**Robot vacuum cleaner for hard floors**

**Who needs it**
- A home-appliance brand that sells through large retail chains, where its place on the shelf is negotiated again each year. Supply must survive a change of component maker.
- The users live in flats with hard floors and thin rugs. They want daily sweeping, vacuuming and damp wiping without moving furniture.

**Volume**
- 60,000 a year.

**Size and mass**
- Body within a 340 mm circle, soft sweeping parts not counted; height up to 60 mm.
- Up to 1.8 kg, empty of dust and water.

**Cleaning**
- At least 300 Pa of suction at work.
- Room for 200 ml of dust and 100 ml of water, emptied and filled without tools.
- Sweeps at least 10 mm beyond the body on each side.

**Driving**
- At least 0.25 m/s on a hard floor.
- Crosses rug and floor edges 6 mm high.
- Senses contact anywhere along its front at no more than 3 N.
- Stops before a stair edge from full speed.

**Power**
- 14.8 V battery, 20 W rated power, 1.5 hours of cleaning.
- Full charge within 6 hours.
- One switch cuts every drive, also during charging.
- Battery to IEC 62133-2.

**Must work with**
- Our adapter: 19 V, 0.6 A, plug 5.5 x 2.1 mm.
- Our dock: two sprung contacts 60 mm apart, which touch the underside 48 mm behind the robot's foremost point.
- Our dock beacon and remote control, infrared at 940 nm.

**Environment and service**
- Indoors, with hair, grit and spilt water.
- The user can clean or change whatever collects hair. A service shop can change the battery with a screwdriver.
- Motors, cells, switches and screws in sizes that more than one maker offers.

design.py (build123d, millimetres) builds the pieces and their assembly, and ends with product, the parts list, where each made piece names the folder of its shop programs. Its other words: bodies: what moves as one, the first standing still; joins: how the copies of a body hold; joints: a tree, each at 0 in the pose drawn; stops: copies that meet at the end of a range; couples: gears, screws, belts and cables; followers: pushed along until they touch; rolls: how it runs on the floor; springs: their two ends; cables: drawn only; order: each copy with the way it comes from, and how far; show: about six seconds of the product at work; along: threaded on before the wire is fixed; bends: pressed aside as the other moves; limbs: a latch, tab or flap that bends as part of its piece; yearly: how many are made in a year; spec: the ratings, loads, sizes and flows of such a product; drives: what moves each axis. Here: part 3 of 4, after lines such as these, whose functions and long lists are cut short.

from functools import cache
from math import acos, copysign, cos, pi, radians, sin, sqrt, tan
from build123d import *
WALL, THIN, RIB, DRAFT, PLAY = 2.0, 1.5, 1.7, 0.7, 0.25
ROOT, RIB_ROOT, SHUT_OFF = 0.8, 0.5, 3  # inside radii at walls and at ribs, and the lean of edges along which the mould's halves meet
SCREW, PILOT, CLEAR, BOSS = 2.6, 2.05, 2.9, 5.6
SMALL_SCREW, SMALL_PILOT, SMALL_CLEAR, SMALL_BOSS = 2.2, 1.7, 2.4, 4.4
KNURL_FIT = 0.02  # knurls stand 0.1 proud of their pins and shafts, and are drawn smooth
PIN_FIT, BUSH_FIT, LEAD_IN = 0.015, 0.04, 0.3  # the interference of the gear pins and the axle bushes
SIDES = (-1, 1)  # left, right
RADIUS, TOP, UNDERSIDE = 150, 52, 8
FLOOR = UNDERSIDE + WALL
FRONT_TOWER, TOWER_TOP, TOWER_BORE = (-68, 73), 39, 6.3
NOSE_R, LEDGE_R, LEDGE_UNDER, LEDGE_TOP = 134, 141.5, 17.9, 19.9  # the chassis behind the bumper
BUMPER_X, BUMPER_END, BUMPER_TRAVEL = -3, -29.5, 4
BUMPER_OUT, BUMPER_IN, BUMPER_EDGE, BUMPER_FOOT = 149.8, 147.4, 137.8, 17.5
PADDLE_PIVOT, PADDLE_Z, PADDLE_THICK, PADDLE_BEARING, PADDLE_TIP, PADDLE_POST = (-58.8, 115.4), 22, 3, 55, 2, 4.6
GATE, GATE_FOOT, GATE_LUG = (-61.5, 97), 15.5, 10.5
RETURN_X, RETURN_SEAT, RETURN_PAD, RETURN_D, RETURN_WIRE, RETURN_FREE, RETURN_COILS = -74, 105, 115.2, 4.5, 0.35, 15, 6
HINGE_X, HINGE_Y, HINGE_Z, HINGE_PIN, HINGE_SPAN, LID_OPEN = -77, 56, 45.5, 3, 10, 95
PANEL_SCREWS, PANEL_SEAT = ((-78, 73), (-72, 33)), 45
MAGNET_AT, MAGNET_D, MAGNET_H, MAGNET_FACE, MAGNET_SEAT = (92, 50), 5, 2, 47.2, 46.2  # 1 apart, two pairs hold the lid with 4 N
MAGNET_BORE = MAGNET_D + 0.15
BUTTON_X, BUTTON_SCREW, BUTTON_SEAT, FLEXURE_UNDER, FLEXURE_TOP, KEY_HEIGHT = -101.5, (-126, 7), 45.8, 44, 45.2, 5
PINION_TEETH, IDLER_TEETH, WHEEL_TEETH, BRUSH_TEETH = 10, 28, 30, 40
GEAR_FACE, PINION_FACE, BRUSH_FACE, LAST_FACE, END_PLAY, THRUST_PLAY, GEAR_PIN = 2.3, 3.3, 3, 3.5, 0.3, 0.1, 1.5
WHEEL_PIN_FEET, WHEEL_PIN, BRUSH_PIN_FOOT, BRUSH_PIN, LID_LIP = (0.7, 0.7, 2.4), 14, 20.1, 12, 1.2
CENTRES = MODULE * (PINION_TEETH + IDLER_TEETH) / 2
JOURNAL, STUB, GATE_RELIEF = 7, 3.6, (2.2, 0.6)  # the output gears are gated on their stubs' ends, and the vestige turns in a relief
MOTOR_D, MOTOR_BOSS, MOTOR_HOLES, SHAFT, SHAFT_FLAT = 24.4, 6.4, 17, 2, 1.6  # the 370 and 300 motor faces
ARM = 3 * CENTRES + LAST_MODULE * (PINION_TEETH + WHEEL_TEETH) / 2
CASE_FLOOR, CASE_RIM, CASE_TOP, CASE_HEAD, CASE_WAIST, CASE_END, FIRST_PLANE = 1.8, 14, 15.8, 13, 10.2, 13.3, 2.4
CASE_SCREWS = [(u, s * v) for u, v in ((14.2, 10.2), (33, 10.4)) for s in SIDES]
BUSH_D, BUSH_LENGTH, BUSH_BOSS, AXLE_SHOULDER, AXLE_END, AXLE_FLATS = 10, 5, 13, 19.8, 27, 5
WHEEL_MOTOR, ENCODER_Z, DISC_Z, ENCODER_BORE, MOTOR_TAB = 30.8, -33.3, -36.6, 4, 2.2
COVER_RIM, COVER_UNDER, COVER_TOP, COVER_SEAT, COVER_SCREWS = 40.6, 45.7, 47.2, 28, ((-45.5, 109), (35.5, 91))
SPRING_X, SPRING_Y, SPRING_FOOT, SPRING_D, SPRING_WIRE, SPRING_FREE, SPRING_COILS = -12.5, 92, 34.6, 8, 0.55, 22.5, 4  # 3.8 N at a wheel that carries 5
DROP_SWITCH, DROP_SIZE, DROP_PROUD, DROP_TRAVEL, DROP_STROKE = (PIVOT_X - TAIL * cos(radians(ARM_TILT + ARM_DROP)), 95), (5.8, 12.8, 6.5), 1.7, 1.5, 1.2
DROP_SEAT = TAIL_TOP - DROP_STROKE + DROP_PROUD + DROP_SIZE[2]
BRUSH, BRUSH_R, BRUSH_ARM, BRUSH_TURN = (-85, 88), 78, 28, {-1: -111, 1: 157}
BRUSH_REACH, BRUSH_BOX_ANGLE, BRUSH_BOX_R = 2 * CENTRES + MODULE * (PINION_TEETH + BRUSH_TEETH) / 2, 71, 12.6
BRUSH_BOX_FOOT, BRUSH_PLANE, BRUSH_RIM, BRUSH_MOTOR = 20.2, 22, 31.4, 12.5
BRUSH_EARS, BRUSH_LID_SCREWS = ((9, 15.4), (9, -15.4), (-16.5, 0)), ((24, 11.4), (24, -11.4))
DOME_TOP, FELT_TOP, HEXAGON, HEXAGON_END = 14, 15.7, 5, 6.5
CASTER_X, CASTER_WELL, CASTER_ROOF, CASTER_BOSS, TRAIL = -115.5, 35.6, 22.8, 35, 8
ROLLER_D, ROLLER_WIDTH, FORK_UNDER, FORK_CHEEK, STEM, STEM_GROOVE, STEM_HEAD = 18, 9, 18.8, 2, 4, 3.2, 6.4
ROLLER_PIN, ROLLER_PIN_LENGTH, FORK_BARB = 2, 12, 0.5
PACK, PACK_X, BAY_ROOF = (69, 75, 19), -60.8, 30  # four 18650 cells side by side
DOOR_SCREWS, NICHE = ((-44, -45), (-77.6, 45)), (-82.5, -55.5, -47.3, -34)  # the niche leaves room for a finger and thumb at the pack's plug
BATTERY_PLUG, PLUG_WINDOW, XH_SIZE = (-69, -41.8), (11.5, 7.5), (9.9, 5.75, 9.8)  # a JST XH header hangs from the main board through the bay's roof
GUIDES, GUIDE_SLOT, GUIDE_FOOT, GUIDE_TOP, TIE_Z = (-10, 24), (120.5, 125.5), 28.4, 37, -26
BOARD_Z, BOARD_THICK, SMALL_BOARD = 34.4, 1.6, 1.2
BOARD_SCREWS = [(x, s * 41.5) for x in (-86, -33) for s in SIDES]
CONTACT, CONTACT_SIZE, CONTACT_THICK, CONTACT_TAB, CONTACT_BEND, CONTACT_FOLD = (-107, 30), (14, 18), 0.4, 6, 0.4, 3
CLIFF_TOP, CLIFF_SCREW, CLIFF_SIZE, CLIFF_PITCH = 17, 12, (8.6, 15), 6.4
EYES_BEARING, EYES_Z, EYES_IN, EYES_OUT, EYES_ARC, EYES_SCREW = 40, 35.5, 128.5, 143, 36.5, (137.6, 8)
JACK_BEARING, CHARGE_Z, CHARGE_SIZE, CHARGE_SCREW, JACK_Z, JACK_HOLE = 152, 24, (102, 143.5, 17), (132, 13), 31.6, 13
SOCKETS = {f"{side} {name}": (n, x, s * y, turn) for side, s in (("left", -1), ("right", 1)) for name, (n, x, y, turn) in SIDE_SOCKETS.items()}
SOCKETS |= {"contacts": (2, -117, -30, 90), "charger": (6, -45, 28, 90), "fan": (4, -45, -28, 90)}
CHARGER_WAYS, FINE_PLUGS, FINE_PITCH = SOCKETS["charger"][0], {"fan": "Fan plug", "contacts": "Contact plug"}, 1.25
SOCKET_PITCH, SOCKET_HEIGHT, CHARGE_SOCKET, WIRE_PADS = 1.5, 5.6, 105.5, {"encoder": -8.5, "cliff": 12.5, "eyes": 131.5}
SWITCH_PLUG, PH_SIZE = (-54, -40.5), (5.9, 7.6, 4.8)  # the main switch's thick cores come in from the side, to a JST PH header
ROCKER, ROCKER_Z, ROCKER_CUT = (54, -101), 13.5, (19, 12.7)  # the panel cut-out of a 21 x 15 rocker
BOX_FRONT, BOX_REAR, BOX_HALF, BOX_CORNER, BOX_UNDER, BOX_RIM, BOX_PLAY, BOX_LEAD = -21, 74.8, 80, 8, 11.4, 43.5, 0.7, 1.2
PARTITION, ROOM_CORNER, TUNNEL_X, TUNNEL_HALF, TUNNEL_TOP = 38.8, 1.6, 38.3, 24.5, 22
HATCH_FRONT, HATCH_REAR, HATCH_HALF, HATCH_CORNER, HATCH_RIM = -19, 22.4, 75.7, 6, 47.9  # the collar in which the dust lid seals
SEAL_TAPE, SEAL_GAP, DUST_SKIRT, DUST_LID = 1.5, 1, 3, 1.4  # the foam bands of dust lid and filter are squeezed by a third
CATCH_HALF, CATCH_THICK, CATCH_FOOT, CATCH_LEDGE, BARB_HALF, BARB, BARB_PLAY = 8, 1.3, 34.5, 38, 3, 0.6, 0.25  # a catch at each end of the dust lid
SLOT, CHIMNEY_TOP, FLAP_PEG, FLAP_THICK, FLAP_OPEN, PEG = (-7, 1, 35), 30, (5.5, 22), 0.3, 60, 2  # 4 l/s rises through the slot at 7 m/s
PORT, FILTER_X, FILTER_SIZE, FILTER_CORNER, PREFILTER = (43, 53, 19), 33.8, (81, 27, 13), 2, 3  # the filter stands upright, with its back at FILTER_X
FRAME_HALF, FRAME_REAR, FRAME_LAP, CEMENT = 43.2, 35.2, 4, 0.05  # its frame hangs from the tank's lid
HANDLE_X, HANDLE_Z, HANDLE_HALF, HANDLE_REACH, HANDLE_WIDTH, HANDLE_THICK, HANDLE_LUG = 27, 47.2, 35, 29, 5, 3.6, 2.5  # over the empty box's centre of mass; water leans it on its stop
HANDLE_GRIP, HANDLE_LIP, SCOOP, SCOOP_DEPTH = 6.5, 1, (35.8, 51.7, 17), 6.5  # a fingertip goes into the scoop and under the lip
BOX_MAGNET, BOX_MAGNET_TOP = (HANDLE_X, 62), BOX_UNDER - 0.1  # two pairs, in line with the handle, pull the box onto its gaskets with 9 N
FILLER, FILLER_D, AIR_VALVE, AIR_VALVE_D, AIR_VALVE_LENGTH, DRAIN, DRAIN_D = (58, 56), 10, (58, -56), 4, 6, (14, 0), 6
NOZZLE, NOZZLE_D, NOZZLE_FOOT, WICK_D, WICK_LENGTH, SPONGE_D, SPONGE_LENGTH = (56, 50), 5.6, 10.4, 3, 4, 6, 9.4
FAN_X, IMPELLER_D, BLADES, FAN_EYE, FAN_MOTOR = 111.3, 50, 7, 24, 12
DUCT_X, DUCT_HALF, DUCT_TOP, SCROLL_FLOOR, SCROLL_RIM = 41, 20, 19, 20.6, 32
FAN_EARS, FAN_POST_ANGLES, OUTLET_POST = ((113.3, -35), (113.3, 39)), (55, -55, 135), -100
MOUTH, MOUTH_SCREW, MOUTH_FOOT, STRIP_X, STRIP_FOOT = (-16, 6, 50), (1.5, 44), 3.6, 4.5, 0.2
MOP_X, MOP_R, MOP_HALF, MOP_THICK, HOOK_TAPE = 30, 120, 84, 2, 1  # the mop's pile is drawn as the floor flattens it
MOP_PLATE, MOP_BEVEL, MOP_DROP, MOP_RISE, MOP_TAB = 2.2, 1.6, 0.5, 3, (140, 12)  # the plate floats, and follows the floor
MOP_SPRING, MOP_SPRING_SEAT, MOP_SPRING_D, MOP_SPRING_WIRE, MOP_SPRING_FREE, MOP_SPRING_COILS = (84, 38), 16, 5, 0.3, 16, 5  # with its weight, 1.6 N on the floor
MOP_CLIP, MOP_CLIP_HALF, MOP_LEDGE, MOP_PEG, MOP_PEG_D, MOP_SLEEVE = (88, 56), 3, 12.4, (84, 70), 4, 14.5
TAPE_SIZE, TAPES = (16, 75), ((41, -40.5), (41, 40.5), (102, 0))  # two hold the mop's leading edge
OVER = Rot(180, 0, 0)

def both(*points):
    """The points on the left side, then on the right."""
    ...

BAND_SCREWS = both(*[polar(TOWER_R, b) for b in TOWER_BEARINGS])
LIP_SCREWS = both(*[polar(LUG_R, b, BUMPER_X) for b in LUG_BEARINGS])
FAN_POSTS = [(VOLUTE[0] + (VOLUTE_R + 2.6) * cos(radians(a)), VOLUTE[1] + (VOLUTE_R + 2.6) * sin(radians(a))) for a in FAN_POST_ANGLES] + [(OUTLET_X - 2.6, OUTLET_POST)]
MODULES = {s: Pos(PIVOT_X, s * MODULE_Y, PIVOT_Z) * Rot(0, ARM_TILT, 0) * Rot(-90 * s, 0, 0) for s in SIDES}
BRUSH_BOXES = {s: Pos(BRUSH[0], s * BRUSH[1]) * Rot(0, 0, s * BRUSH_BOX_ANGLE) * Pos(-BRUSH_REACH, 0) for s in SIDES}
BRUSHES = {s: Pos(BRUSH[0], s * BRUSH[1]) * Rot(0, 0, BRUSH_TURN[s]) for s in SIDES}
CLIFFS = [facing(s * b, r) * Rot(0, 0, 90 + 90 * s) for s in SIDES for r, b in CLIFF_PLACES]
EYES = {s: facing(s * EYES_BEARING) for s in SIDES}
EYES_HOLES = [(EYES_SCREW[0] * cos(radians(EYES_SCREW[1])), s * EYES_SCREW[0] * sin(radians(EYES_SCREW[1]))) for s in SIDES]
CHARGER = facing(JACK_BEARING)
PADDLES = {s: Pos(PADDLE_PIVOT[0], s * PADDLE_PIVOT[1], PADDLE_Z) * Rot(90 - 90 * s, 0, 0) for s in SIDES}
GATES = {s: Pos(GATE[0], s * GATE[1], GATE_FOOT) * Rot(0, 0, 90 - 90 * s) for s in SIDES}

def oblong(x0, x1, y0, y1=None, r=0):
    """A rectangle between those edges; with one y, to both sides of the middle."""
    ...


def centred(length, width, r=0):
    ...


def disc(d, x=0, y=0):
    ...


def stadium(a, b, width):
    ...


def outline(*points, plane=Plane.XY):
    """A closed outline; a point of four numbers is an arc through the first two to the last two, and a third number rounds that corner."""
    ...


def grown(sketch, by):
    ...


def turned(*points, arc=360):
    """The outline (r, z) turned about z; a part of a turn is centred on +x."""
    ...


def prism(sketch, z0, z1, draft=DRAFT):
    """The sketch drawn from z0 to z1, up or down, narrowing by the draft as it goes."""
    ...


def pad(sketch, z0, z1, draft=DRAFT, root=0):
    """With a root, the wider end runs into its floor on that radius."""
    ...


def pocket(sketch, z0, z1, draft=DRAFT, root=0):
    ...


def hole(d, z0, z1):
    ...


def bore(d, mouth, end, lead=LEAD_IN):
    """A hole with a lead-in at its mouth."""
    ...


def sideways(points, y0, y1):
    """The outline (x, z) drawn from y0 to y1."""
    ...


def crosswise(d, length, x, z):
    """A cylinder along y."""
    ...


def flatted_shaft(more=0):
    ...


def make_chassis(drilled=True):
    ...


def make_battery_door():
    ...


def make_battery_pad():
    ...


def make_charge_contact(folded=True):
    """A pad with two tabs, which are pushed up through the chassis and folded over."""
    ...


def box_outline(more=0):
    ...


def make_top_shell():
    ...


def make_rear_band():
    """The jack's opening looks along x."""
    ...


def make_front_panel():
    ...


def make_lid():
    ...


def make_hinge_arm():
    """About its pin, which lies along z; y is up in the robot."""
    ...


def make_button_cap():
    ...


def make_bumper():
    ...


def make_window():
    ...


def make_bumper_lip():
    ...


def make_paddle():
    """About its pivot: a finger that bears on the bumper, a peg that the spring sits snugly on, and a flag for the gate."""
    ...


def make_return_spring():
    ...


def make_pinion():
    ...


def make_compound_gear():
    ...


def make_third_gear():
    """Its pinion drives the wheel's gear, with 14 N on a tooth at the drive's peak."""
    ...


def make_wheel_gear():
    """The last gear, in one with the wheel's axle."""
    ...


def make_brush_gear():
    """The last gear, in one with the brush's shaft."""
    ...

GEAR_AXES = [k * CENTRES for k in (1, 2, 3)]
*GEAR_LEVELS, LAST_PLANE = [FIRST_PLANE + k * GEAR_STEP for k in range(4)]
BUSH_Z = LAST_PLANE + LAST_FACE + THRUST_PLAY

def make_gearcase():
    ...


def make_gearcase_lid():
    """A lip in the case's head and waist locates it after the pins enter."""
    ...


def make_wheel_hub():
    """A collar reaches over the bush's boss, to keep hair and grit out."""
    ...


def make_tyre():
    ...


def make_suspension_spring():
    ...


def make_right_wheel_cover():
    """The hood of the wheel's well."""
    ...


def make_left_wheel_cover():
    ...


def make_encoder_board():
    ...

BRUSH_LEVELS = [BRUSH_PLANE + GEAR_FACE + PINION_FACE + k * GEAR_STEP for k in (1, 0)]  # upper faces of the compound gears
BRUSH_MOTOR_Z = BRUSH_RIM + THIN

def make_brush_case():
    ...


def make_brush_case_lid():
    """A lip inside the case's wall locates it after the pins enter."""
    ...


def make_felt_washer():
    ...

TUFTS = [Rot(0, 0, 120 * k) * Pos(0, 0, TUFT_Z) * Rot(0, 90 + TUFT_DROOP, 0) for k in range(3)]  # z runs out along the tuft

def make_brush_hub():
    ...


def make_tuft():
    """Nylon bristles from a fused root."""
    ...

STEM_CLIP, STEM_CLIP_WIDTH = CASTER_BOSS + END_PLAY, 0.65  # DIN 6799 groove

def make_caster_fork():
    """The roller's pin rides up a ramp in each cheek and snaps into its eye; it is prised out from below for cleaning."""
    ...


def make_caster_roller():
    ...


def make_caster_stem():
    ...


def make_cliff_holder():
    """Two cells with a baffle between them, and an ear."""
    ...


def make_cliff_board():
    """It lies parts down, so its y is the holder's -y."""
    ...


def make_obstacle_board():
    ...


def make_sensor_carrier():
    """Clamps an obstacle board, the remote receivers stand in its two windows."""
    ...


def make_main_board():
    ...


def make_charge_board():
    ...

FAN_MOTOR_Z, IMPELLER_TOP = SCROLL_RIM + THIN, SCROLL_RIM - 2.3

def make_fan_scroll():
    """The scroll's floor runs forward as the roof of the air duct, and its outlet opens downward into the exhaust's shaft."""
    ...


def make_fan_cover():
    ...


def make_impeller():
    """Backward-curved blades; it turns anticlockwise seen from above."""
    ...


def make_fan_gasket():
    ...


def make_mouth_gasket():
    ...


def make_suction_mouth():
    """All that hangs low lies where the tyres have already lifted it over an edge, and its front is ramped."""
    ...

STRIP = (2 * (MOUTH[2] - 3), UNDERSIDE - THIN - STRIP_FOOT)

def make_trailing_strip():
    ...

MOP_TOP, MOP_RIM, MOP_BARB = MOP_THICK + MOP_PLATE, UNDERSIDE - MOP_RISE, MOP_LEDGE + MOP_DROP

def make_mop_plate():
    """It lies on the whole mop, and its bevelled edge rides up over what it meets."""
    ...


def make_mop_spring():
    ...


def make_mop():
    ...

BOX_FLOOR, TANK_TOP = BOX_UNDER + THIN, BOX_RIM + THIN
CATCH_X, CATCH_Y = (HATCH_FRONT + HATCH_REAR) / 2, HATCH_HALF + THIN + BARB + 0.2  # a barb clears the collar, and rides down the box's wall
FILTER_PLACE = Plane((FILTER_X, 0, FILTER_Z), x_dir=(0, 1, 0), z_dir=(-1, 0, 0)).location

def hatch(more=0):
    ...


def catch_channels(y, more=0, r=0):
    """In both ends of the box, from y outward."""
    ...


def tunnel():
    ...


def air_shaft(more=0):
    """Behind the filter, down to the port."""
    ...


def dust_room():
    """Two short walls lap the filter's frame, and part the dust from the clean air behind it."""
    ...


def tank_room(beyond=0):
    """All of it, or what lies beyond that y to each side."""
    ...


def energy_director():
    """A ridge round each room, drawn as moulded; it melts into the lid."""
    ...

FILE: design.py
def make_box():
    x0, x1, half = SLOT
    step = TUNNEL_TOP + THIN
    with BuildPart() as box:
        pad(box_outline(), BOX_RIM, BOX_UNDER + 0.6)
        pad(box_outline(-0.4), BOX_UNDER + 0.6, BOX_UNDER, 45)  # leads it into the well
        with Locations(*both((BOX_FRONT + 10, BOX_HALF - 14), (BOX_REAR - 10, BOX_HALF - 14))):  # feet, which keep the wicks off a table
            pad(centred(10, 1.4), BOX_UNDER, FLOOR, 0)
        pad(disc(4.4, *DRAIN), BOX_UNDER, FLOOR, 15)  # it takes the gate, whose vestige hangs free in the chassis' drain
        # Channels for the dust lid's catches, each with a ledge; the barb lies against the wall under it
        pocket(catch_channels(CATCH_Y, r=1), BOX_RIM, CATCH_LEDGE, -DRAFT)
        pocket(catch_channels(CATCH_Y - BARB, 0.1, 1), CATCH_LEDGE, BOX_UNDER, -DRAFT)
        # The dust's room, and the tank, which steps over the air duct and passes round the shaft on it
        pocket(dust_room(), BOX_RIM, BOX_FLOOR, root=ROOT)
        pocket(tank_room(), BOX_RIM, step, root=ROOT)
        pocket(tank_room(TUNNEL_HALF + 1.1), BOX_RIM, BOX_FLOOR, root=ROOT)
        pad(oblong(TUNNEL_X - THIN, PARTITION + 0.5, TUNNEL_HALF + THIN), BOX_FLOOR, step, root=RIB_ROOT)
        pocket(air_shaft(), BOX_RIM, step)
        add(tunnel(), mode=Mode.SUBTRACT)
        pocket(oblong(*PORT, r=2), TUNNEL_TOP, step, 0)
        add(energy_director())
        # The rising duct, and the pegs of its flap
        pad(oblong(x0 - THIN, x1 + THIN, half + THIN, r=3.5) + [Pos(at) * oblong(-3.6, 2.4, 1.4) for at in both(FLAP_PEG)], BOX_FLOOR, CHIMNEY_TOP, root=ROOT)
        with Locations(*both(FLAP_PEG)):
            pad(disc(PEG), CHIMNEY_TOP, CHIMNEY_TOP + FLAP_THICK + WALL, 0)
        pocket(oblong(*SLOT, r=2), BOX_UNDER, CHIMNEY_TOP)
        with Locations(*both(NOZZLE)):
            hole(NOZZLE_D - 0.4, BOX_UNDER, BOX_FLOOR)
        with Locations(*both(BOX_MAGNET)):
            pad(disc(MAGNET_D + 3), BOX_FLOOR, BOX_UNDER + MAGNET_H + THIN, root=RIB_ROOT)
            hole(MAGNET_BORE, BOX_UNDER, BOX_UNDER + MAGNET_H)
    return box.part


def make_flap():
    with BuildPart() as flap:
        pad(oblong(SLOT[0] - 1.2, FLAP_PEG[0] + 2.8, SLOT[2] + 1.2, r=3), 0, FLAP_THICK, 0)
        with Locations(*both(FLAP_PEG)):
            hole(PEG, 0, FLAP_THICK)
    return flap.part


def make_flap_bar():
    with BuildPart() as bar:
        pad(oblong(FLAP_PEG[0] - 2, FLAP_PEG[0] + 2.4, SLOT[2], r=1), 0, WALL)
        with Locations(*both(FLAP_PEG)):
            hole(PEG, 0, WALL)
    return bar.part


def filter_outline(inset):
    return centred(FILTER_SIZE[0] - 2 * inset, FILTER_SIZE[1] - 2 * inset, FILTER_CORNER - inset)


def make_prefilter():
    with BuildPart() as foam:
        pad(filter_outline(0.8), 0, PREFILTER, 0)
    return foam.part


CATCH_IN, BARB_TOP = CATCH_Y + 0.3, CATCH_LEDGE - BARB_PLAY


def barb_windows():
    """Over the barbs, and outside the seal."""
    blade = lambda s: prism(oblong(CATCH_X - BARB_HALF, CATCH_X + BARB_HALF, s * (CATCH_Y - BARB), s * BOX_HALF), BARB_TOP, TOP, -SHUT_OFF)
    return [blade(s) & prism(oblong(-50, 50, CATCH_IN + 0.15), BARB_TOP, TOP, -DRAFT) for s in SIDES]


def make_dust_lid():
    """It is pushed home until both catches click; a thumbnail under each frees it."""
    top, out, tip = HATCH_RIM + DUST_LID, CATCH_IN + CATCH_THICK, CATCH_Y - BARB
    with BuildPart() as lid:
        pad(hatch(THIN) + oblong(CATCH_X - CATCH_HALF, CATCH_X + CATCH_HALF, out) + oblong(HATCH_REAR, HATCH_REAR + 4.5, 12, r=1), HATCH_RIM, top, 0)  # with a finger tab
        pad(hatch(-SEAL_GAP) - hatch(-SEAL_GAP - 1.2), HATCH_RIM, HATCH_RIM - DUST_SKIRT)
        for s in SIDES:
            pad(oblong(CATCH_X - CATCH_HALF, CATCH_X + CATCH_HALF, s * CATCH_IN, s * out), HATCH_RIM, CATCH_FOOT, 0.5)
            barb = [(CATCH_IN + 0.5, BARB_TOP), (tip, BARB_TOP), (tip, BARB_TOP - 0.5), (CATCH_IN + 0.5, CATCH_FOOT + 0.3)]
            extrude(outline(*[(s * y, z) for y, z in barb], plane=Plane.YZ.offset(CATCH_X)), amount=BARB_HALF, both=True)
        add(barb_windows(), mode=Mode.SUBTRACT)
    return lid.part


def make_dust_seal():
    """Foam tape round the lid's skirt, drawn at its free thickness."""
    with BuildPart() as seal:
        pad(hatch(SEAL_TAPE - SEAL_GAP) - hatch(-SEAL_GAP), HATCH_RIM, HATCH_RIM - DUST_SKIRT, 0)
    return seal.part


HANDLE_LUGS = [HANDLE_HALF + PLAY, HANDLE_HALF - HANDLE_WIDTH - PLAY - HANDLE_LUG]  # their inner faces
HANDLE_PIN_LENGTH = 10


def hatch_opening():
    return prism(hatch(), HATCH_RIM, BOX_RIM)


def filter_pocket():
    """From the frame's mouth back to the rim on which the filter stops, and through it."""
    mouth = FILTER_X - HATCH_REAR
    pocket = prism(filter_outline(-SEAL_GAP - 0.1), mouth, -0.05)
    return FILTER_PLACE * pocket.fuse(prism(filter_outline(1), -0.05, FILTER_X - FRAME_REAR - 0.1))


def make_tank_lid():
    """It closes the whole box, and carries the seats of both seals: the hatch's collar and the filter's frame."""
    r, foot = HANDLE_THICK / 2, BOX_FLOOR + CEMENT
    with BuildPart() as lid:
        pad(box_outline(), BOX_RIM, TANK_TOP, 0)
        pad(hatch(THIN), TANK_TOP, HATCH_RIM, root=0.4)
        pocket(catch_channels(HATCH_HALF + THIN + 0.05, r=1), BOX_RIM, HATCH_RIM, -DRAFT)
        add(hatch_opening(), mode=Mode.SUBTRACT)
        pocket(hatch(0.5), HATCH_RIM, HATCH_RIM - 0.6, 45)  # leads the seal in
        pad(grown(tank_room(), -0.1) - grown(tank_room(), -1.25), BOX_RIM, BOX_RIM - 1.2, 0)
        frame = prism(oblong(HATCH_REAR, FRAME_REAR, FRAME_HALF), BOX_RIM, foot)
        add(frame.fillet(ROOT, frame.edges().group_by(Axis.Z)[0].filter_by(Axis.X)))
        add(filter_pocket(), mode=Mode.SUBTRACT)
        x0, x1, half = SCOOP
        pad(oblong(x0 - 0.9, x1 + 0.9, half + 0.9, r=5), BOX_RIM, TANK_TOP - SCOOP_DEPTH - THIN, 20, ROOT)
        pocket(oblong(*SCOOP, r=4), TANK_TOP, TANK_TOP - SCOOP_DEPTH, 20, THIN)
        for s in SIDES:
            for y in HANDLE_LUGS:
                pad(oblong(HANDLE_X - 2.4, HANDLE_X + 2.4, s * y, s * (y + HANDLE_LUG)), HANDLE_Z + 2.2, TANK_TOP, -DRAFT)
            span = s * (HANDLE_LUGS[1] + 0.5), s * (HANDLE_LUGS[0] + HANDLE_LUG - 0.5)
            pad(oblong(HATCH_REAR + THIN + 0.15, HANDLE_X - r + 0.02, *span), TANK_TOP, HANDLE_Z + 2.2, 0.55)  # stop
            pad(oblong(HATCH_REAR + 1, HANDLE_X - r - 0.5, *span), TANK_TOP, HATCH_RIM - 0.2)
            pad(oblong(HANDLE_X + HANDLE_REACH - 4, HANDLE_X + HANDLE_REACH - 1, s * (half + 1), s * (half + 3)), TANK_TOP, HANDLE_Z - r, 0)  # rest
        add(crosswise(GEAR_PIN - KNURL_FIT, 2 * HANDLE_HALF + 10, HANDLE_X, HANDLE_Z), mode=Mode.SUBTRACT)
        for at, d in ((FILLER, FILLER_D), (AIR_VALVE, AIR_VALVE_D - 0.3)):
            with Locations(at):
                bore(d, TANK_TOP, BOX_RIM)
    return lid.part


def make_handle():
    """About its pins."""
    r, inner, lip = HANDLE_THICK / 2, HANDLE_HALF - HANDLE_WIDTH, HANDLE_REACH - HANDLE_GRIP
    with BuildPart() as handle:
        bail = (oblong(-30, HANDLE_REACH, HANDLE_HALF, r=14) - oblong(-30, lip, inner, r=9)) & oblong(0, 50, 50)
        pad(bail, -r, r, 0)
        add(sideways([(lip, r - HANDLE_LIP), (lip, -r), (lip + HANDLE_THICK - HANDLE_LIP, -r)], -SCOOP[2], SCOOP[2]), mode=Mode.SUBTRACT)
        with Locations(*both((0, HANDLE_HALF - HANDLE_WIDTH / 2))):
            add(crosswise(HANDLE_THICK, HANDLE_WIDTH, 0, 0))
        add(crosswise(GEAR_PIN + 0.15, 100, 0, 0), mode=Mode.SUBTRACT)
    return handle.part


def make_fill_plug():
    r = FILLER_D / 2
    with BuildPart() as plug:
        add(turned((0, 0), (r - 1.4, 0), (r - 1.4, -3), (r - 0.2, -3), (r + 0.2, -2), (r + 0.2, 0), (r + 2, 0), (r + 2, THIN), (0, THIN)))
        pad(centred(8, THIN), THIN, 4.2)
    return plug.part


def make_drip_nozzle():
    """A grommet in the tank's floor, round the wick that meters the water."""
    r, inner, foot = NOZZLE_D / 2, WICK_D / 2 - 0.2, NOZZLE_FOOT - BOX_FLOOR
    with BuildPart() as nozzle:
        add(turned((inner, foot), (r - 0.3, foot), (r + 0.3, -THIN - 0.3), (r + 0.3, -THIN), (r, -THIN), (r, 0), (r + 1.2, 0), (r + 1.2, 0.8), (inner, 0.8)))
    return nozzle.part


# ---- Bought parts
@cache
def tapping_screw(d, length):
    head = 0.95 * d
    with BuildPart() as screw:
        add(turned((0, -length), (0.1 * d, -length), (d / 2, 0.8 * d - length), (d / 2, 0), (head, 0), (head, 0.48 * d), (0.63 * d, 0.83 * d), (0, 0.83 * d)))
        cross_recess(d, 0.83 * d)
    return screw.part


def cross_recess(d, top):
    with Locations(Rot(0, 0, 0), Rot(0, 0, 90)):
        pocket(centred(d, 0.2 * d), top, top - 0.35 * d, 0)


@cache
def countersunk_screw(d, length):
    with BuildPart() as screw:
        add(turned((0, -length), (0.35 * d, -length), (d / 2, 0.6 - length), (d / 2, -0.1 - d / 2), (d - 0.1, -0.2), (d - 0.1, 0), (0, 0)))
        cross_recess(d, 0)
    return screw.part


@cache
def machine_screw(d, length):
    head, high = {2: (2, 1.6), 3: (2.8, 2.4)}[d]  # ISO 7045
    with BuildPart() as screw:
        add(turned((0, -length), (0.38 * d, -length), (d / 2, 0.12 * d - length), (d / 2, 0), (head, 0), (head, 0.45 * high), (0.58 * head, high), (0, high)))
        cross_recess(d, high)
    return screw.part


@cache
def rod(d, length, edge):
    with BuildPart() as pin:
        Cylinder(d / 2, length, align=(Align.CENTER, Align.CENTER, Align.MIN))
        chamfer(pin.edges().filter_by(GeomType.CIRCLE), edge)
    return pin.part


def make_washer():
    with BuildPart() as washer:
        pad(disc(6) - disc(2.7), 0, 0.5, 0)
    return washer.part


def make_circlip():
    with BuildPart() as clip:
        pad(disc(7) - disc(STEM_GROOVE) - outline((0, -1.35), (0, 1.35), (1.6, 1.35), (4, 1.7), (4, -1.7), (1.6, -1.35)), 0, 0.6, 0)
    return clip.part


def motor_can(length, thread, terminals):
    """Its face is on z = 0, and the shaft points to +z."""
    with BuildPart() as motor:
        pad(disc(MOTOR_D), -length, 0, 0)
        fillet(motor.edges().filter_by(GeomType.CIRCLE), 0.6)
        pad(disc(MOTOR_BOSS), 0, 1.4, 0)
        hole(SHAFT + 0.04, -length, 1.4)
        with Locations(*both((0, MOTOR_HOLES / 2))):
            hole(thread, -4, 0)
            if terminals:
                pad(centred(3, 2), -length, -length - terminals, 0)
                pad(centred(2, 0.4), -length, -length - terminals - 2 * SMALL_BOARD, 0)
    return motor.part


def motor_shaft(tail, flat, end):
    with BuildPart() as shaft:
        pad(disc(SHAFT), -tail, flat, 0)
        pad(flatted_shaft(), flat, end, 0)
    return shaft.part


def make_encoder_disc():
    with BuildPart() as magnet:
        pad(disc(12) - disc(SHAFT + 0.05), 0, 2.5, 0)
    return magnet.part


def make_battery():
    with BuildPart() as pack:
        Box(*PACK, align=(Align.CENTER, Align.CENTER, Align.MIN))
        fillet(pack.edges().filter_by(Axis.X), 9)
    return pack.part


def make_drop_switch():
    wide, long, high = DROP_SIZE
    with BuildPart() as switch:
        pad(centred(wide, long), 0, high, 0)
        hole(3.1, 1.5, high)
        with Locations((0, -5), (0, 0), (0, 5)):
            pad(centred(0.9, 0.5), 0, -3, 0)
    return switch.part


def make_drop_plunger():
    with BuildPart() as plunger:
        pad(disc(3), 2 + DROP_TRAVEL, DROP_SIZE[2] + DROP_PROUD, 0)
    return plunger.part


def make_gate():
    with BuildPart() as gate:
        pad(oblong(-3, 3, -7.5, 2.5), 0, 2 * (PADDLE_Z - GATE_FOOT), 0)
        pocket(oblong(-3, 3, -4.5, 2.5), PADDLE_Z - GATE_FOOT - 2, PADDLE_Z - GATE_FOOT + 2, 0)
        pad(stadium((0, -GATE_LUG), (0, -6), 6) - disc(SMALL_CLEAR, 0, -GATE_LUG), 0, THIN, 0)
    return gate.part


def make_rocker_switch():
    with BuildPart() as switch:
        pad(centred(*ROCKER_CUT), 0, -11, 0)
        pad(centred(21, 15), 0, 2, 0)
        extrude(outline((-8.3, 2), (8.3, 2), (8.3, 5.1), (-8.3, 3.1), plane=Plane.XZ), amount=5, both=True)
        with Locations((-3.5, 0), (3.5, 0)):
            pad(centred(0.8, 4.8), -11, -17.1, 0)
    return switch.part


def make_filter():
    """Its frame has a recess for the prefilter, and a tab to draw it out by."""
    _, high, deep = FILTER_SIZE
    with BuildPart() as hepa:
        pad(filter_outline(0), 0, deep, 0)
        pocket(filter_outline(1.1), deep - PREFILTER, deep, 0)
        pad(oblong(-8, 8, -high / 2, 0.7 - high / 2), deep, deep + 5, 0)
        with GridLocations(2, 1, 39, 1):  # pleats, with 0.02 m2 of paper
            pocket(centred(1.6, high - 3), deep - PREFILTER, 0.6, 3)
    return hepa.part

def make_filter_seal():
    """Drawn at its free thickness."""
    with BuildPart() as band:
        pad(filter_outline(-SEAL_TAPE) - filter_outline(0), 1, 7, 0)
    return band.part


def make_cable_tie():
    """Round a wheel motor and its three cores."""
    r = MOTOR_D / 2
    with BuildPart() as tie:
        band = disc(MOTOR_D + 1.6) + oblong(-r - 2.1, 0, 2.6, r=0.8) + oblong(r, r + 4, 2.2).rotate(Axis.Z, 140)
        pad(band - disc(MOTOR_D) - oblong(-r - 1.3, 0, 1.8), -1.25, 1.25, 0)
    return tie.part


def make_battery_connector():
    """A keyed JST XH header with the pack's plug in it."""
    long, wide, high = XH_SIZE
    with BuildPart() as pair:
        pad(centred(long, wide), 0, 7, 0)
        pad(centred(long - 0.1, 4.1), 7, high, 0)
    return pair.part


def make_switch_plug():
    """A keyed side-entry JST PH header with the lead's plug in it."""
    long, deep, high = PH_SIZE
    with BuildPart() as pair:
        pad(centred(long, deep), 0, high, 0)
        pad(oblong(0.1 - long / 2, long / 2 - 0.1, -deep / 2 - 2, 0), 0.3, high - 0.2, 0)
    return pair.part


def make_hook_tape():
    with BuildPart() as tape:
        pad(centred(*TAPE_SIZE), 0, HOOK_TAPE / 2, 0)
    return tape.part


def make_bush():
    with BuildPart() as bush:
        pad(disc(BUSH_D) - disc(JOURNAL), 0, BUSH_LENGTH, 0)
        chamfer(bush.edges().filter_by(GeomType.CIRCLE), LEAD_IN)
    return bush.part


def make_air_valve():
    """A duckbill: its lips stay shut against the head of a full tank, and let air in only while the mop draws on the wicks."""
    r, root, tip = AIR_VALVE_D / 2, -AIR_VALVE_LENGTH / 2, -AIR_VALVE_LENGTH
    with BuildPart() as valve:
        add(turned((0, 0.8), (r + 1.2, 0.8), (r + 1.2, 0), (r, 0), (r, -THIN), (r + 0.3, -THIN), (r - 0.4, root), (r - 0.4, tip), (0, tip)))
        add([sideways([(s * r, root), (s * r, tip), (s * 0.3, tip), (s * (r - 0.6), root)], -r, r) for s in SIDES], mode=Mode.SUBTRACT)
        add(prism(disc(r), 0.8, tip, 0) & sideways([(-r, 0.8), (r, 0.8), (0, tip + 0.3)], -r, r), mode=Mode.SUBTRACT)
    return valve.part


@cache
def connector(ways, pitch=SOCKET_PITCH):
    """A keyed header with the lead's plug in it."""
    length = pitch * (ways + 1)
    with BuildPart() as plug:
        pad(centred(length, 3.5), 0, 4.5, 0)
        pad(centred(length - 0.2, 2.8), 4.5, SOCKET_HEIGHT, 0)
        pocket(oblong(1.2 - length / 2, length / 2 - 1.2, -1.75, -1.4), 1.5, 4.5, 0)
    return plug.part


def make_key_switch():
    with BuildPart() as switch:
        pad(centred(6, 6), 0, 3.5, 0)
        hole(3.6, 1.5, 3.5)
    return switch.part


def make_key_plunger():
    with BuildPart() as plunger:
        pad(disc(3.5), 2, KEY_HEIGHT, 0)
    return plunger.part


BOARD_TOP = BOARD_Z + BOARD_THICK
MAGNETS = [Pos(*at, z) for pair, z in ((MAGNET_AT, MAGNET_SEAT - MAGNET_H), (MAGNET_AT, MAGNET_FACE), (BOX_MAGNET, BOX_MAGNET_TOP - MAGNET_H), (BOX_MAGNET, BOX_UNDER)) for at in both(pair)]
HOOK_TAPES = [Pos(x, y, MOP_THICK) for x, y in TAPES]


def socket_place(name):
    _, x, y, turn = SOCKETS[name]
    return Pos(x, y, BOARD_TOP) * Rot(0, 0, turn)


def sockets(ways):
    places = [socket_place(name) for name, (n, *_) in SOCKETS.items() if n == ways and name not in FINE_PLUGS]
    return places + [CHARGER * Pos(CHARGE_SOCKET, 0, CHARGE_Z + BOARD_THICK) * Rot(0, 0, 90)] * (ways == CHARGER_WAYS)


def brush_stage(k, z):
    """Shaft k from the motor in both brush drives, turned as the brush turns it, and looking down."""
    ratio = -BRUSH_TEETH / PINION_TEETH * (-IDLER_TEETH / PINION_TEETH) ** (2 - k)
    return [BRUSH_BOXES[s] * Pos(k * CENTRES, 0, z) * Rot(0, 0, ratio * (BRUSH_TURN[s] - s * BRUSH_BOX_ANGLE)) * OVER for s in SIDES]


def copies(piece, places):
    return [place * piece for place in places]


def at_height(points, z, turn=Rot(0, 0, 0)):
    return [Pos(x, y, z) * turn for x, y in points]


def within(frames, *places):
    return [frame * place for frame in (frames.values() if isinstance(frames, dict) else frames) for place in places]


if __name__ == "__main__":
    here = Location()
    pinion, compound, motor_screw = make_pinion(), make_compound_gear(), machine_screw(2, 4)
    screw, small_screw, magnet = tapping_screw(SCREW, 8), tapping_screw(SMALL_SCREW, 6.5), rod(MAGNET_D, MAGNET_H, 0.2)
    brush_motors, fan_motor = within(BRUSH_BOXES, Pos(0, 0, BRUSH_MOTOR_Z) * OVER), Pos(FAN_X, 0, FAN_MOTOR_Z) * OVER
    wheel_gears = [Pos(x, 0, z) for x, z in zip(GEAR_AXES, GEAR_LEVELS)]
    axles, caster = within(MODULES, Pos(ARM, 0)), Pos(CASTER_X, 0)
    assembly = Compound(children=[
        here * make_chassis(),  # Chassis-1
        here * make_top_shell(),  # Top shell-1
        CHARGER * make_rear_band(),  # Rear band-1
        here * make_front_panel(),  # Front panel-1
        here * make_button_cap(),  # Button cap-1
        here * make_lid(),  # Lid-1
        *copies(make_hinge_arm(), at_height(both((HINGE_X, HINGE_Y)), HINGE_Z, Rot(90, 0, 0))),  # Hinge arm
        *copies(magnet, MAGNETS),  # Magnet
        *copies(screw, at_height(BAND_SCREWS + both(FRONT_TOWER), TOWER_TOP - 1.8, OVER)),  # Shell screw
        *copies(small_screw, at_height(both(*PANEL_SCREWS), PANEL_SEAT - THIN, OVER)),  # Panel screw
        *copies(small_screw, at_height(both(BUTTON_SCREW), FLEXURE_UNDER, OVER)),  # Button screw
        here * make_bumper(),  # Bumper-1
        here * make_window(),  # Window-1
        here * make_bumper_lip(),  # Bumper lip-1
        *copies(small_screw, at_height(LIP_SCREWS, BUMPER_FOOT - WALL, OVER)),  # Lip screw
        *copies(make_paddle(), PADDLES.values()),  # Paddle
        *copies(make_return_spring(), [Pos(RETURN_X, s * RETURN_SEAT, PADDLE_Z) * Rot(-90 * s, 0, 0) for s in SIDES]),  # Return spring
        *copies(make_washer(), at_height(both(PADDLE_PIVOT), PADDLE_Z + PADDLE_THICK / 2 + END_PLAY)),  # Paddle washer
        *copies(small_screw, at_height(both(PADDLE_PIVOT), PADDLE_Z + PADDLE_THICK / 2 + END_PLAY + 0.5)),  # Paddle screw
        *copies(make_gate(), GATES.values()),  # Optical gate
        *copies(small_screw, within(GATES, Pos(0, -GATE_LUG, THIN))),  # Gate screw
        *copies(make_gearcase(), MODULES.values()),  # Gearcase
        *copies(make_gearcase_lid(), MODULES.values()),  # Gearcase lid
        *copies(small_screw, within(MODULES, *at_height(CASE_SCREWS, CASE_TOP))),  # Gearcase screw
        *copies(motor_can(WHEEL_MOTOR, 3, -ENCODER_Z - WHEEL_MOTOR), MODULES.values()),  # Wheel motor
        *copies(motor_shaft(2.5 - DISC_Z, CASE_FLOOR, CASE_FLOOR + END_PLAY + PINION_FACE), MODULES.values()),  # Wheel rotor
        *copies(machine_screw(3, 5), within(MODULES, *at_height(both((0, MOTOR_HOLES / 2)), CASE_FLOOR))),  # Wheel motor screw
        *copies(make_encoder_board(), within(MODULES, Pos(0, 0, ENCODER_Z) * OVER)),  # Encoder board
        *copies(make_encoder_disc(), within(MODULES, Pos(0, 0, DISC_Z) * OVER)),  # Encoder disc
        *copies(make_cable_tie(), within(MODULES, Pos(0, 0, TIE_Z))),  # Cable tie
        *copies(pinion, within(MODULES, Pos(0, 0, CASE_FLOOR + END_PLAY)) + brush_stage(0, BRUSH_MOTOR_Z - WALL)),  # Pinion
        *copies(compound, within(MODULES, wheel_gears[0]) + brush_stage(1, BRUSH_LEVELS[0])),  # Nylon gear
        *copies(compound, within(MODULES, wheel_gears[1]) + brush_stage(2, BRUSH_LEVELS[1])),  # Acetal gear
        *copies(make_third_gear(), within(MODULES, wheel_gears[2])),  # Third gear
        *copies(rod(GEAR_PIN, WHEEL_PIN, 0.15), within(MODULES, *[Pos(x, 0, z) for x, z in zip(GEAR_AXES, WHEEL_PIN_FEET)])),  # Wheel gear pin
        *copies(make_bush(), within(axles, Pos(0, 0, BUSH_Z))),  # Axle bush
        *copies(make_wheel_gear(), axles),  # Wheel gear
        *copies(make_wheel_hub(), axles),  # Wheel hub
        *copies(make_tyre(), axles),  # Tyre
        *copies(screw, within(axles, Pos(0, 0, AXLE_END + 1.6))),  # Axle screw
        *copies(make_suspension_spring(), at_height(both((SPRING_X, SPRING_Y)), SPRING_FOOT)),  # Suspension spring
        here * make_left_wheel_cover(),  # Left wheel cover-1
        here * make_right_wheel_cover(),  # Right wheel cover-1
        *copies(screw, at_height(both(*COVER_SCREWS), COVER_SEAT + 1.6)),  # Cover screw
        *copies(make_drop_switch(), at_height(both(DROP_SWITCH), DROP_SEAT, OVER)),  # Drop switch
        *copies(make_drop_plunger(), at_height(both(DROP_SWITCH), DROP_SEAT, OVER)),  # Drop plunger
        *copies(make_brush_case(), BRUSH_BOXES.values()),  # Brush case
        *copies(make_brush_case_lid(), BRUSH_BOXES.values()),  # Brush case lid
        *copies(small_screw, within(BRUSH_BOXES, *at_height(BRUSH_LID_SCREWS, BRUSH_MOTOR_Z))),  # Brush lid screw
        *copies(small_screw, within(BRUSH_BOXES, *at_height(BRUSH_EARS, BRUSH_BOX_FOOT + THIN))),  # Brush drive screw
        *copies(motor_can(BRUSH_MOTOR, 2, 0), brush_motors),  # Brush motor
        *copies(motor_shaft(BRUSH_MOTOR - 0.5, WALL - 0.2, WALL + PINION_FACE), brush_stage(0, BRUSH_MOTOR_Z)),  # Brush rotor
        *copies(motor_screw, within([*brush_motors, fan_motor], *at_height(both((0, MOTOR_HOLES / 2)), THIN))),  # Flat motor screw
        *copies(rod(GEAR_PIN, BRUSH_PIN, 0.15), within(BRUSH_BOXES, *[Pos(x, 0, BRUSH_PIN_FOOT) for x in GEAR_AXES[:2]])),  # Brush gear pin
        *copies(make_brush_gear(), BRUSHES.values()),  # Brush gear
        *copies(make_felt_washer(), at_height(both(BRUSH), DOME_TOP)),  # Felt washer
        *copies(make_brush_hub(), BRUSHES.values()),  # Brush hub
        *copies(make_tuft(), within(BRUSHES, *TUFTS)),  # Tuft
        caster * make_caster_fork(),  # Caster fork-1
        caster * make_caster_stem(),  # Caster stem-1
        caster * Pos(TRAIL, 0, ROLLER_D / 2) * Rot(90, 0, 0) * make_caster_roller(),  # Caster roller-1
        caster * Pos(TRAIL, ROLLER_PIN_LENGTH / 2, ROLLER_D / 2) * Rot(90, 0, 0) * rod(ROLLER_PIN, ROLLER_PIN_LENGTH, 0.2),  # Roller pin-1
        caster * Pos(0, 0, STEM_CLIP + 0.02) * make_circlip(),  # Circlip-1
        here * make_fan_scroll(),  # Fan scroll-1
        here * make_fan_cover(),  # Fan cover-1
        Pos(FAN_X, 0) * make_impeller(),  # Impeller-1
        fan_motor * motor_can(FAN_MOTOR, 2, 0),  # Fan motor-1
        fan_motor * motor_shaft(FAN_MOTOR - 0.5, 3, 9.1),  # Fan rotor-1
        *copies(small_screw, at_height(FAN_POSTS, FAN_MOTOR_Z)),  # Fan cover screw
        *copies(screw, at_height(FAN_EARS, SCROLL_FLOOR)),  # Fan screw
        Pos(0, 0, SCROLL_FLOOR) * make_fan_gasket(),  # Fan gasket-1
        Pos(0, 0, FLOOR) * make_mouth_gasket(),  # Mouth gasket-1
        here * make_suction_mouth(),  # Suction mouth-1
        Pos(STRIP_X, 0, STRIP_FOOT + STRIP[1] / 2) * Plane.YZ.location * make_trailing_strip(),  # Trailing strip-1
        *copies(countersunk_screw(SMALL_SCREW, 6.5), at_height(both(MOUTH_SCREW), FLOOR)),  # Mouth screw
        here * make_box(),  # Box-1
        here * make_dust_lid(),  # Dust lid-1
        here * make_dust_seal(),  # Dust seal-1
        here * make_tank_lid(),  # Tank lid-1
        Pos(HANDLE_X, 0, HANDLE_Z) * make_handle(),  # Handle-1
        *copies(rod(GEAR_PIN, HANDLE_PIN_LENGTH, 0.15), [Pos(HANDLE_X, y + HANDLE_PIN_LENGTH / 2, HANDLE_Z) * Rot(90, 0, 0) for _, y in both((0, HANDLE_HALF - HANDLE_WIDTH / 2))]),  # Handle pin
        Pos(*FILLER, TANK_TOP) * make_fill_plug(),  # Fill plug-1
        *copies(make_drip_nozzle(), at_height(both(NOZZLE), BOX_FLOOR)),  # Drip nozzle
        *copies(rod(WICK_D, WICK_LENGTH, 0.3), at_height(both(NOZZLE), NOZZLE_FOOT)),  # Wick
        Pos(*AIR_VALVE, TANK_TOP) * make_air_valve(),  # Air valve-1
        Pos(0, 0, CHIMNEY_TOP) * make_flap(),  # Flap-1
        Pos(0, 0, CHIMNEY_TOP + FLAP_THICK) * make_flap_bar(),  # Flap bar-1
        FILTER_PLACE * make_filter(),  # HEPA filter-1
        FILTER_PLACE * make_filter_seal(),  # Filter seal-1
        FILTER_PLACE * Pos(0, 0, FILTER_SIZE[2] - PREFILTER) * make_prefilter(),  # Prefilter-1
        here * make_mop_plate(),  # Mop plate-1
        *copies(make_hook_tape(), within(HOOK_TAPES, Pos(0, 0, HOOK_TAPE / 2))),  # Hook tape
        *copies(make_hook_tape(), HOOK_TAPES),  # Loop tape
        here * make_mop(),  # Mop-1
        *copies(make_mop_spring(), at_height(both(MOP_SPRING), MOP_TOP)),  # Mop spring
        *copies(rod(SPONGE_D, SPONGE_LENGTH, 0.3), at_height(both(NOZZLE), MOP_THICK)),  # Sponge
        Pos(PACK_X, 0, FLOOR) * make_battery(),  # Battery-1
        Pos(*BATTERY_PLUG, BOARD_Z) * OVER * make_battery_connector(),  # Battery connector-1
        Pos(PACK_X, 0, BAY_ROOF - 1.5) * make_battery_pad(),  # Battery pad-1
        here * make_battery_door(),  # Battery door-1
        *copies(countersunk_screw(SCREW, 8), at_height(DOOR_SCREWS, UNDERSIDE, OVER)),  # Door screw
        *copies(make_charge_contact(), at_height(both(CONTACT), UNDERSIDE)),  # Charge contact
        Pos(*ROCKER, ROCKER_Z) * OVER * make_rocker_switch(),  # Main switch-1
        Pos(0, 0, BOARD_Z) * make_main_board(),  # Main board-1
        Pos(BUTTON_X, 0, BOARD_TOP) * make_key_switch(),  # Key switch-1
        Pos(BUTTON_X, 0, BOARD_TOP) * make_key_plunger(),  # Key plunger-1
        *copies(connector(2), sockets(2)),  # Two-way plug
        *copies(connector(3), sockets(3)),  # Three-way plug
        *copies(connector(4), sockets(4)),  # Four-way plug
        *copies(connector(5), sockets(5)),  # Five-way plug
        *copies(connector(6), sockets(6)),  # Six-way plug
        *copies(connector(10), sockets(10)),  # Ten-way plug
        socket_place("fan") * connector(SOCKETS["fan"][0], FINE_PITCH),  # Fan plug-1
        socket_place("contacts") * connector(SOCKETS["contacts"][0], FINE_PITCH),  # Contact plug-1
        Pos(*SWITCH_PLUG, BOARD_TOP) * make_switch_plug(),  # Switch plug-1
        CHARGER * Pos(0, 0, CHARGE_Z) * make_charge_board(),  # Charge board-1
        *copies(screw, at_height(BOARD_SCREWS, BOARD_TOP) + within([CHARGER], *at_height(both(CHARGE_SCREW), CHARGE_Z + BOARD_THICK))),  # Board screw
        *copies(make_obstacle_board(), within(EYES, Pos(0, 0, EYES_Z))),  # Obstacle board
        *copies(make_sensor_carrier(), EYES.values()),  # Sensor carrier
        *copies(tapping_screw(SMALL_SCREW, 8), within(EYES, *at_height(EYES_HOLES, EYES_Z + SMALL_BOARD + 1.4))),  # Carrier screw
        *copies(make_cliff_holder(), CLIFFS),  # Cliff holder
        *copies(make_cliff_board(), within(CLIFFS, Pos(0, 0, CLIFF_TOP + SMALL_BOARD) * OVER)),  # Cliff board
        *copies(tapping_screw(SMALL_SCREW, 8), within(CLIFFS, Pos(0, CLIFF_SCREW, CLIFF_TOP + SMALL_BOARD))),  # Cliff screw
    ])


# ---- The product
UP, DOWN, ACROSS = [0, 0, 1], [0, 0, -1], [0, -1, 0]
NAMED = (("left", -1, 1), ("right", 1, 2))  # side, its sign, the number of its copies
IDLER_RATIO = IDLER_TEETH / PINION_TEETH


def named(piece, *numbers):
    return [f"{piece}-{n}" for n in numbers]


def every(piece, count):
    return named(piece, *range(1, count + 1))


def share(piece, count, n):
    """The copies on side n of a piece of which each side has that many."""
    return named(piece, *range(count * (n - 1) + 1, count * n + 1))


def made(name, material, finish):
    return {name: {"folder": name.lower().replace(" ", "_"), "material": material, "finish": finish}}


def bought(what, *names, **more):
    return {name: {"bought": what, **more} for name in names}


def motor(what, case, rotor, grams, thread):
    holes = [{"male": False, "d": thread, "pitch": {2: 0.4, 3: 0.5}[thread], "from": [0, y, 0], "to": [0, y, -4]} for _, y in both((0, MOTOR_HOLES / 2))]
    return bought(what, case, finish="zinc steel", material="steel", grams=grams[0], threads=holes) | bought(what, rotor, finish="steel", material="steel", grams=grams[1])


def countersunk(name, d, length):
    return bought(f"countersunk thread-forming screw {d} x {length}", name, finish="zinc steel", material="steel", threads=[{"male": True, "d": d, "pitch": -0.45 * d, "from": [0, 0, -0.1 - d / 2], "to": [0, 0, -length]}])


BLACK, SATIN, GLOSS, NATURAL, SMOKE = "#2a2a2c plastic", "#303033 plastic", "#4a4950 plastic", "#ecebe4 plastic", "clear"
PLUGS = {2: "Two-way plug", 3: "Three-way plug", 4: "Four-way plug", 5: "Five-way plug", 6: "Six-way plug", 10: "Ten-way plug"}
MAIN_PLUGS = [copy for ways, name in PLUGS.items() for copy in every(name, len(sockets(ways)) - (ways == CHARGER_WAYS))] + [f"{name}-1" for name in FINE_PLUGS.values()]
CHARGE_PLUG = f"{PLUGS[CHARGER_WAYS]}-{len(sockets(CHARGER_WAYS))}"

pieces = {}
for name in ("Chassis", "Battery door", "Suction mouth", "Left wheel cover", "Right wheel cover", "Wheel hub", "Flap bar", "Fan scroll", "Fan cover", "Cliff holder", "Sensor carrier", "Mop plate", "Handle"):
    pieces |= made(name, "ABS", BLACK)
for name in ("Gearcase", "Gearcase lid", "Impeller"):
    pieces |= made(name, "PA6-GF30", BLACK)
for name in ("Brush case", "Brush case lid", "Paddle", "Caster fork"):
    pieces |= made(name, "acetal (POM)", BLACK)
for name in ("Rear band", "Bumper", "Bumper lip"):
    pieces |= made(name, "ABS", SATIN)
for name in ("Box", "Dust lid", "Tank lid"):
    pieces |= made(name, "ABS", SMOKE)
for name in ("Pinion", "Acetal gear", "Wheel gear"):
    pieces |= made(name, "acetal (POM)", NATURAL)
for name in ("Flap", "Fill plug", "Drip nozzle"):
    pieces |= made(name, "silicone", "grey rubber")
for name in ("Fan gasket", "Mouth gasket", "Battery pad", "Prefilter"):
    pieces |= made(name, "foam", "dark grey foam")
for name in ("Main board", "Charge board", "Obstacle board", "Cliff board", "Encoder board"):
    pieces |= made(name, "FR4", "green")
for name, material, finish in (
    ("Top shell", "ABS", "#dcdedd paint"), ("Lid", "ABS", GLOSS), ("Front panel", "ABS", GLOSS), ("Button cap", "PC", "#d0d3d4 paint"), ("Hinge arm", "PC", BLACK), ("Window", "PC", "#221d22 plastic"),
    ("Nylon gear", "PA6", NATURAL), ("Third gear", "PA6", NATURAL), ("Brush gear", "PA6", NATURAL), ("Brush hub", "TPU", "#e08a1e plastic"), ("Tyre", "rubber NR", "black rubber"),
    ("Caster roller", "PA6", BLACK), ("Caster stem", "cold-heading steel C10C", "zinc steel"),
    ("Suspension spring", "spring steel", "steel"), ("Return spring", "spring steel", "steel"), ("Mop spring", "stainless steel 304", "steel"), ("Charge contact", "brass C260", "nickel"),
    ("Felt washer", "felt", "grey felt"), ("Trailing strip", "rubber EPDM", "black rubber"), ("Mop", "fabric", "#8f9ba6 fabric"),
):
    pieces |= made(name, material, finish)
pieces["Charge contact"]["set"] = True
pieces |= bought("TAPPING 2.6x8", "Shell screw", "Axle screw", "Cover screw", "Fan screw", "Board screw")
pieces |= bought("TAPPING 2.2x6.5", "Panel screw", "Button screw", "Lip screw", "Paddle screw", "Gate screw", "Gearcase screw", "Brush lid screw", "Brush drive screw", "Fan cover screw")
pieces |= bought("TAPPING 2.2x8", "Carrier screw", "Cliff screw") | countersunk("Mouth screw", SMALL_SCREW, 6.5) | countersunk("Door screw", SCREW, 8)
pieces |= bought("ISO7045 M3x5", "Wheel motor screw") | bought("ISO7045 M2x4", "Flat motor screw")  # both with a locking patch
pieces |= bought("ISO7089 M2.5", "Paddle washer") | bought("DIN6799 3.2", "Circlip")
pieces |= bought("ISO2338 1.5x14", "Wheel gear pin") | bought("ISO2338 1.5x12", "Brush gear pin")
pieces |= bought("knurled stainless pin 2 x 12", "Roller pin", finish="steel", material="stainless steel 304", grams=0.3)
pieces |= bought("oil-filled sintered bronze bush 7 x 10 x 5", "Axle bush", finish="bronze", material="bronze", grams=1.3)
pieces |= bought("knurled stainless pin 1.5 x 10", "Handle pin", finish="steel", material="stainless steel 304", grams=0.14)
pieces |= bought("MAGNET 5x2", "Magnet") | bought("SWITCH rocker", "Main switch")
pieces |= motor("DC motor 370, 12 V 1.6 W, 8400 rpm, 1.2 mN m rated, 12 mN m at stall, knurled D-shaft and plain rear shaft", "Wheel motor", "Wheel rotor", (49, 1), 3)
pieces |= motor("flat DC motor 300, 12 V 0.8 W, 5400 rpm, 0.7 mN m rated, 2.5 mN m at stall, knurled D-shaft", "Brush motor", "Brush rotor", (21.6, 0.4), 2)
pieces |= motor("flat brushless fan motor with driver, 14.8 V 9 W, 12000 rpm, 5 mN m rated, 10 mN m at start, knurled D-shaft", "Fan motor", "Fan rotor", (27.5, 0.5), 2)
pieces |= bought("lithium-ion battery pack of four 18650 cells, 14.8 V 2200 mAh, with protection board and thermistor", "Battery", finish="#2f6fc0 plastic", material="PVC", grams=190)
pieces |= bought("JST XH connector, header and plug, 3 ways, 3 A", "Battery connector", finish="white plastic", material="PA6", grams=0.6)
pieces |= bought("JST PH connector, side-entry header and plug, 2 ways, 2 A", "Switch plug", finish="white plastic", material="PA6", grams=0.3)
pieces |= bought("nylon cable tie 2.5 x 100", "Cable tie", finish="white plastic", material="PA6", grams=0.25, flexible=True)
pieces |= bought("ferrite encoder magnet 12 x 2.5, 8 poles", "Encoder disc", finish="dark grey plastic", material="ferrite", grams=1)
pieces |= bought("microswitch 12.8 x 5.8 with sprung plunger, 30 V 0.1 A", "Drop switch", "Drop plunger", finish="black plastic", material="PA6", grams=0.3)
pieces |= bought("slotted optical sensor with lug and leads, 4 mm gap, 3.3 V", "Optical gate", finish="black plastic", material="PC", grams=0.9)
pieces |= bought("tactile switch 6 x 6 x 5, 12 V 50 mA", "Key switch", "Key plunger", finish="black plastic", material="PA6", grams=0.15)
FILTER_UNIT = "pleated HEPA filter 81 x 27 x 13 in a frame with a foam band"
pieces |= bought(FILTER_UNIT, "HEPA filter", finish="white paper", material="paper", grams=7) | bought(FILTER_UNIT, "Filter seal", finish="dark grey foam", material="foam", grams=0.15)
pieces |= bought("self-adhesive foam sealing tape 3 x 1.5, 375 long", "Dust seal", finish="dark grey foam", material="foam", grams=0.2)
pieces |= bought("polyester fibre wick 3 x 4, passes 1 ml a minute into a damp cloth", "Wick", finish="white felt", material="felt", grams=0.02)
pieces |= bought("soft hydrophilic PU sponge rod 6 x 9.4", "Sponge", finish="white foam", material="foam", grams=0.03)
pieces |= bought("push-in silicone duckbill check valve 4 mm, lets air in from 4 mbar, watertight to 0.1 bar", "Air valve", finish="grey rubber", material="silicone", grams=0.08)
pieces |= bought("tuft of nylon bristles, 64 long, set with 3 mm of droop", "Tuft", finish="#26262a plastic", material="PA6", grams=0.4, flexible=True)
pieces |= bought("hook-and-loop fastener 16 wide, the hook side self-adhesive", "Hook tape", "Loop tape", finish="black fabric", material="fabric", grams=0.4)
for ways, name in PLUGS.items():
    pieces |= bought(f"JST ZH connector, header and plug, {ways} ways, 1 A", name, finish="white plastic", material="PA6", grams=0.07 * ways)
for socket, name in FINE_PLUGS.items():
    pieces |= bought(f"Molex PicoBlade connector, header and plug, {SOCKETS[socket][0]} ways, 1 A", name, finish="white plastic", material="PA6", grams=0.05 * SOCKETS[socket][0])

# The user takes off dust lid, filters, fill plug, mop and brush hubs by hand; each is listed with the body that carries it
bodies = {
    "frame": ["Chassis-1"],
    "lid": ["Lid-1", *every("Hinge arm", 2), *named("Magnet", 3, 4)],
    "bumper": ["Bumper-1", "Window-1", "Bumper lip-1", *every("Lip screw", 4)],
    "caster": ["Caster fork-1", "Caster stem-1", "Circlip-1"],
    "roller": ["Caster roller-1", "Roller pin-1"],
    "mop": ["Mop plate-1", "Mop-1", *every("Hook tape", 3), *every("Loop tape", 3), *every("Sponge", 2)],
    "fan": ["Fan rotor-1", "Impeller-1"],
    "box": [
        "Box-1", "Dust lid-1", "Dust seal-1", "Tank lid-1", "Fill plug-1", "Air valve-1", "Flap-1", "Flap bar-1", "HEPA filter-1", "Filter seal-1", "Prefilter-1",
        *every("Handle pin", 2), *every("Drip nozzle", 2), *every("Wick", 2), *named("Magnet", 7, 8)],
    "handle": ["Handle-1"],
}

joints = [
    # Magnets hold the lid shut, and open it leans on its stop past centre
    {"name": "lid", "type": "hinge", "on": "frame", "moves": "lid", "at": [HINGE_X, 0, HINGE_Z], "axis": ACROSS, "range": [0, LID_OPEN]},
    # A blow from the side also shifts the bumper 1.5 sideways and pushes one end in first
    {"name": "bumper", "type": "slide", "on": "frame", "moves": "bumper", "at": [-RADIUS / 2, 0, LEDGE_TOP], "axis": [1, 0, 0], "range": [0, BUMPER_TRAVEL]},
    {"name": "caster swivel", "type": "hinge", "on": "frame", "moves": "caster", "at": [CASTER_X, 0, CASTER_ROOF], "axis": UP},
    {"name": "caster roller", "type": "hinge", "on": "caster", "moves": "roller", "at": [CASTER_X + TRAIL, 0, ROLLER_D / 2], "axis": ACROSS},
    {"name": "fan", "type": "hinge", "on": "frame", "moves": "fan", "at": [FAN_X, 0, FAN_MOTOR_Z], "axis": UP},
    # Two springs press the mop on the floor; lifted, it hangs on its clips, and a pull on its tab takes it off
    {"name": "mop", "type": "slide", "on": "frame", "moves": "mop", "at": [MOP_PEG[0], 0, FLOOR], "axis": UP, "range": [-MOP_DROP, MOP_RISE], "holds_by": "load", "lifted": True},
    # Two pairs of magnets hold the box down besides its weight
    {"name": "box", "type": "slide", "on": "frame", "moves": "box", "at": [HANDLE_X, 0, BOX_UNDER], "axis": UP, "range": [0, 42], "comes_out": True, "lifts_off": True, "after": {"lid": LID_OPEN}},
    {"name": "handle", "type": "hinge", "on": "box", "moves": "handle", "at": [HANDLE_X, 0, HANDLE_Z], "axis": ACROSS, "range": [0, 90], "after": {"lid": LID_OPEN}},
]
stops = [
    {"joint": "lid", "at": 0, "between": ["Lid-1", "Top shell-1"]},
    {"joint": "lid", "at": LID_OPEN, "between": ["Hinge arm-1", "Front panel-1"]},
    {"joint": "bumper", "at": 0, "between": ["Bumper lip-1", "Chassis-1"]},
    {"joint": "bumper", "at": BUMPER_TRAVEL, "between": ["Bumper lip-1", "Chassis-1"]},
    *[{"joint": "mop", "at": at, "between": ["Mop plate-1", "Chassis-1"]} for at in (-MOP_DROP, MOP_RISE)],
    {"joint": "box", "at": 0, "between": ["Box-1", "Chassis-1"]},
    {"joint": "handle", "at": 0, "between": ["Handle-1", "Tank lid-1"]},
    {"joint": "handle", "at": 90, "between": ["Handle-1", "Tank lid-1"]},
]
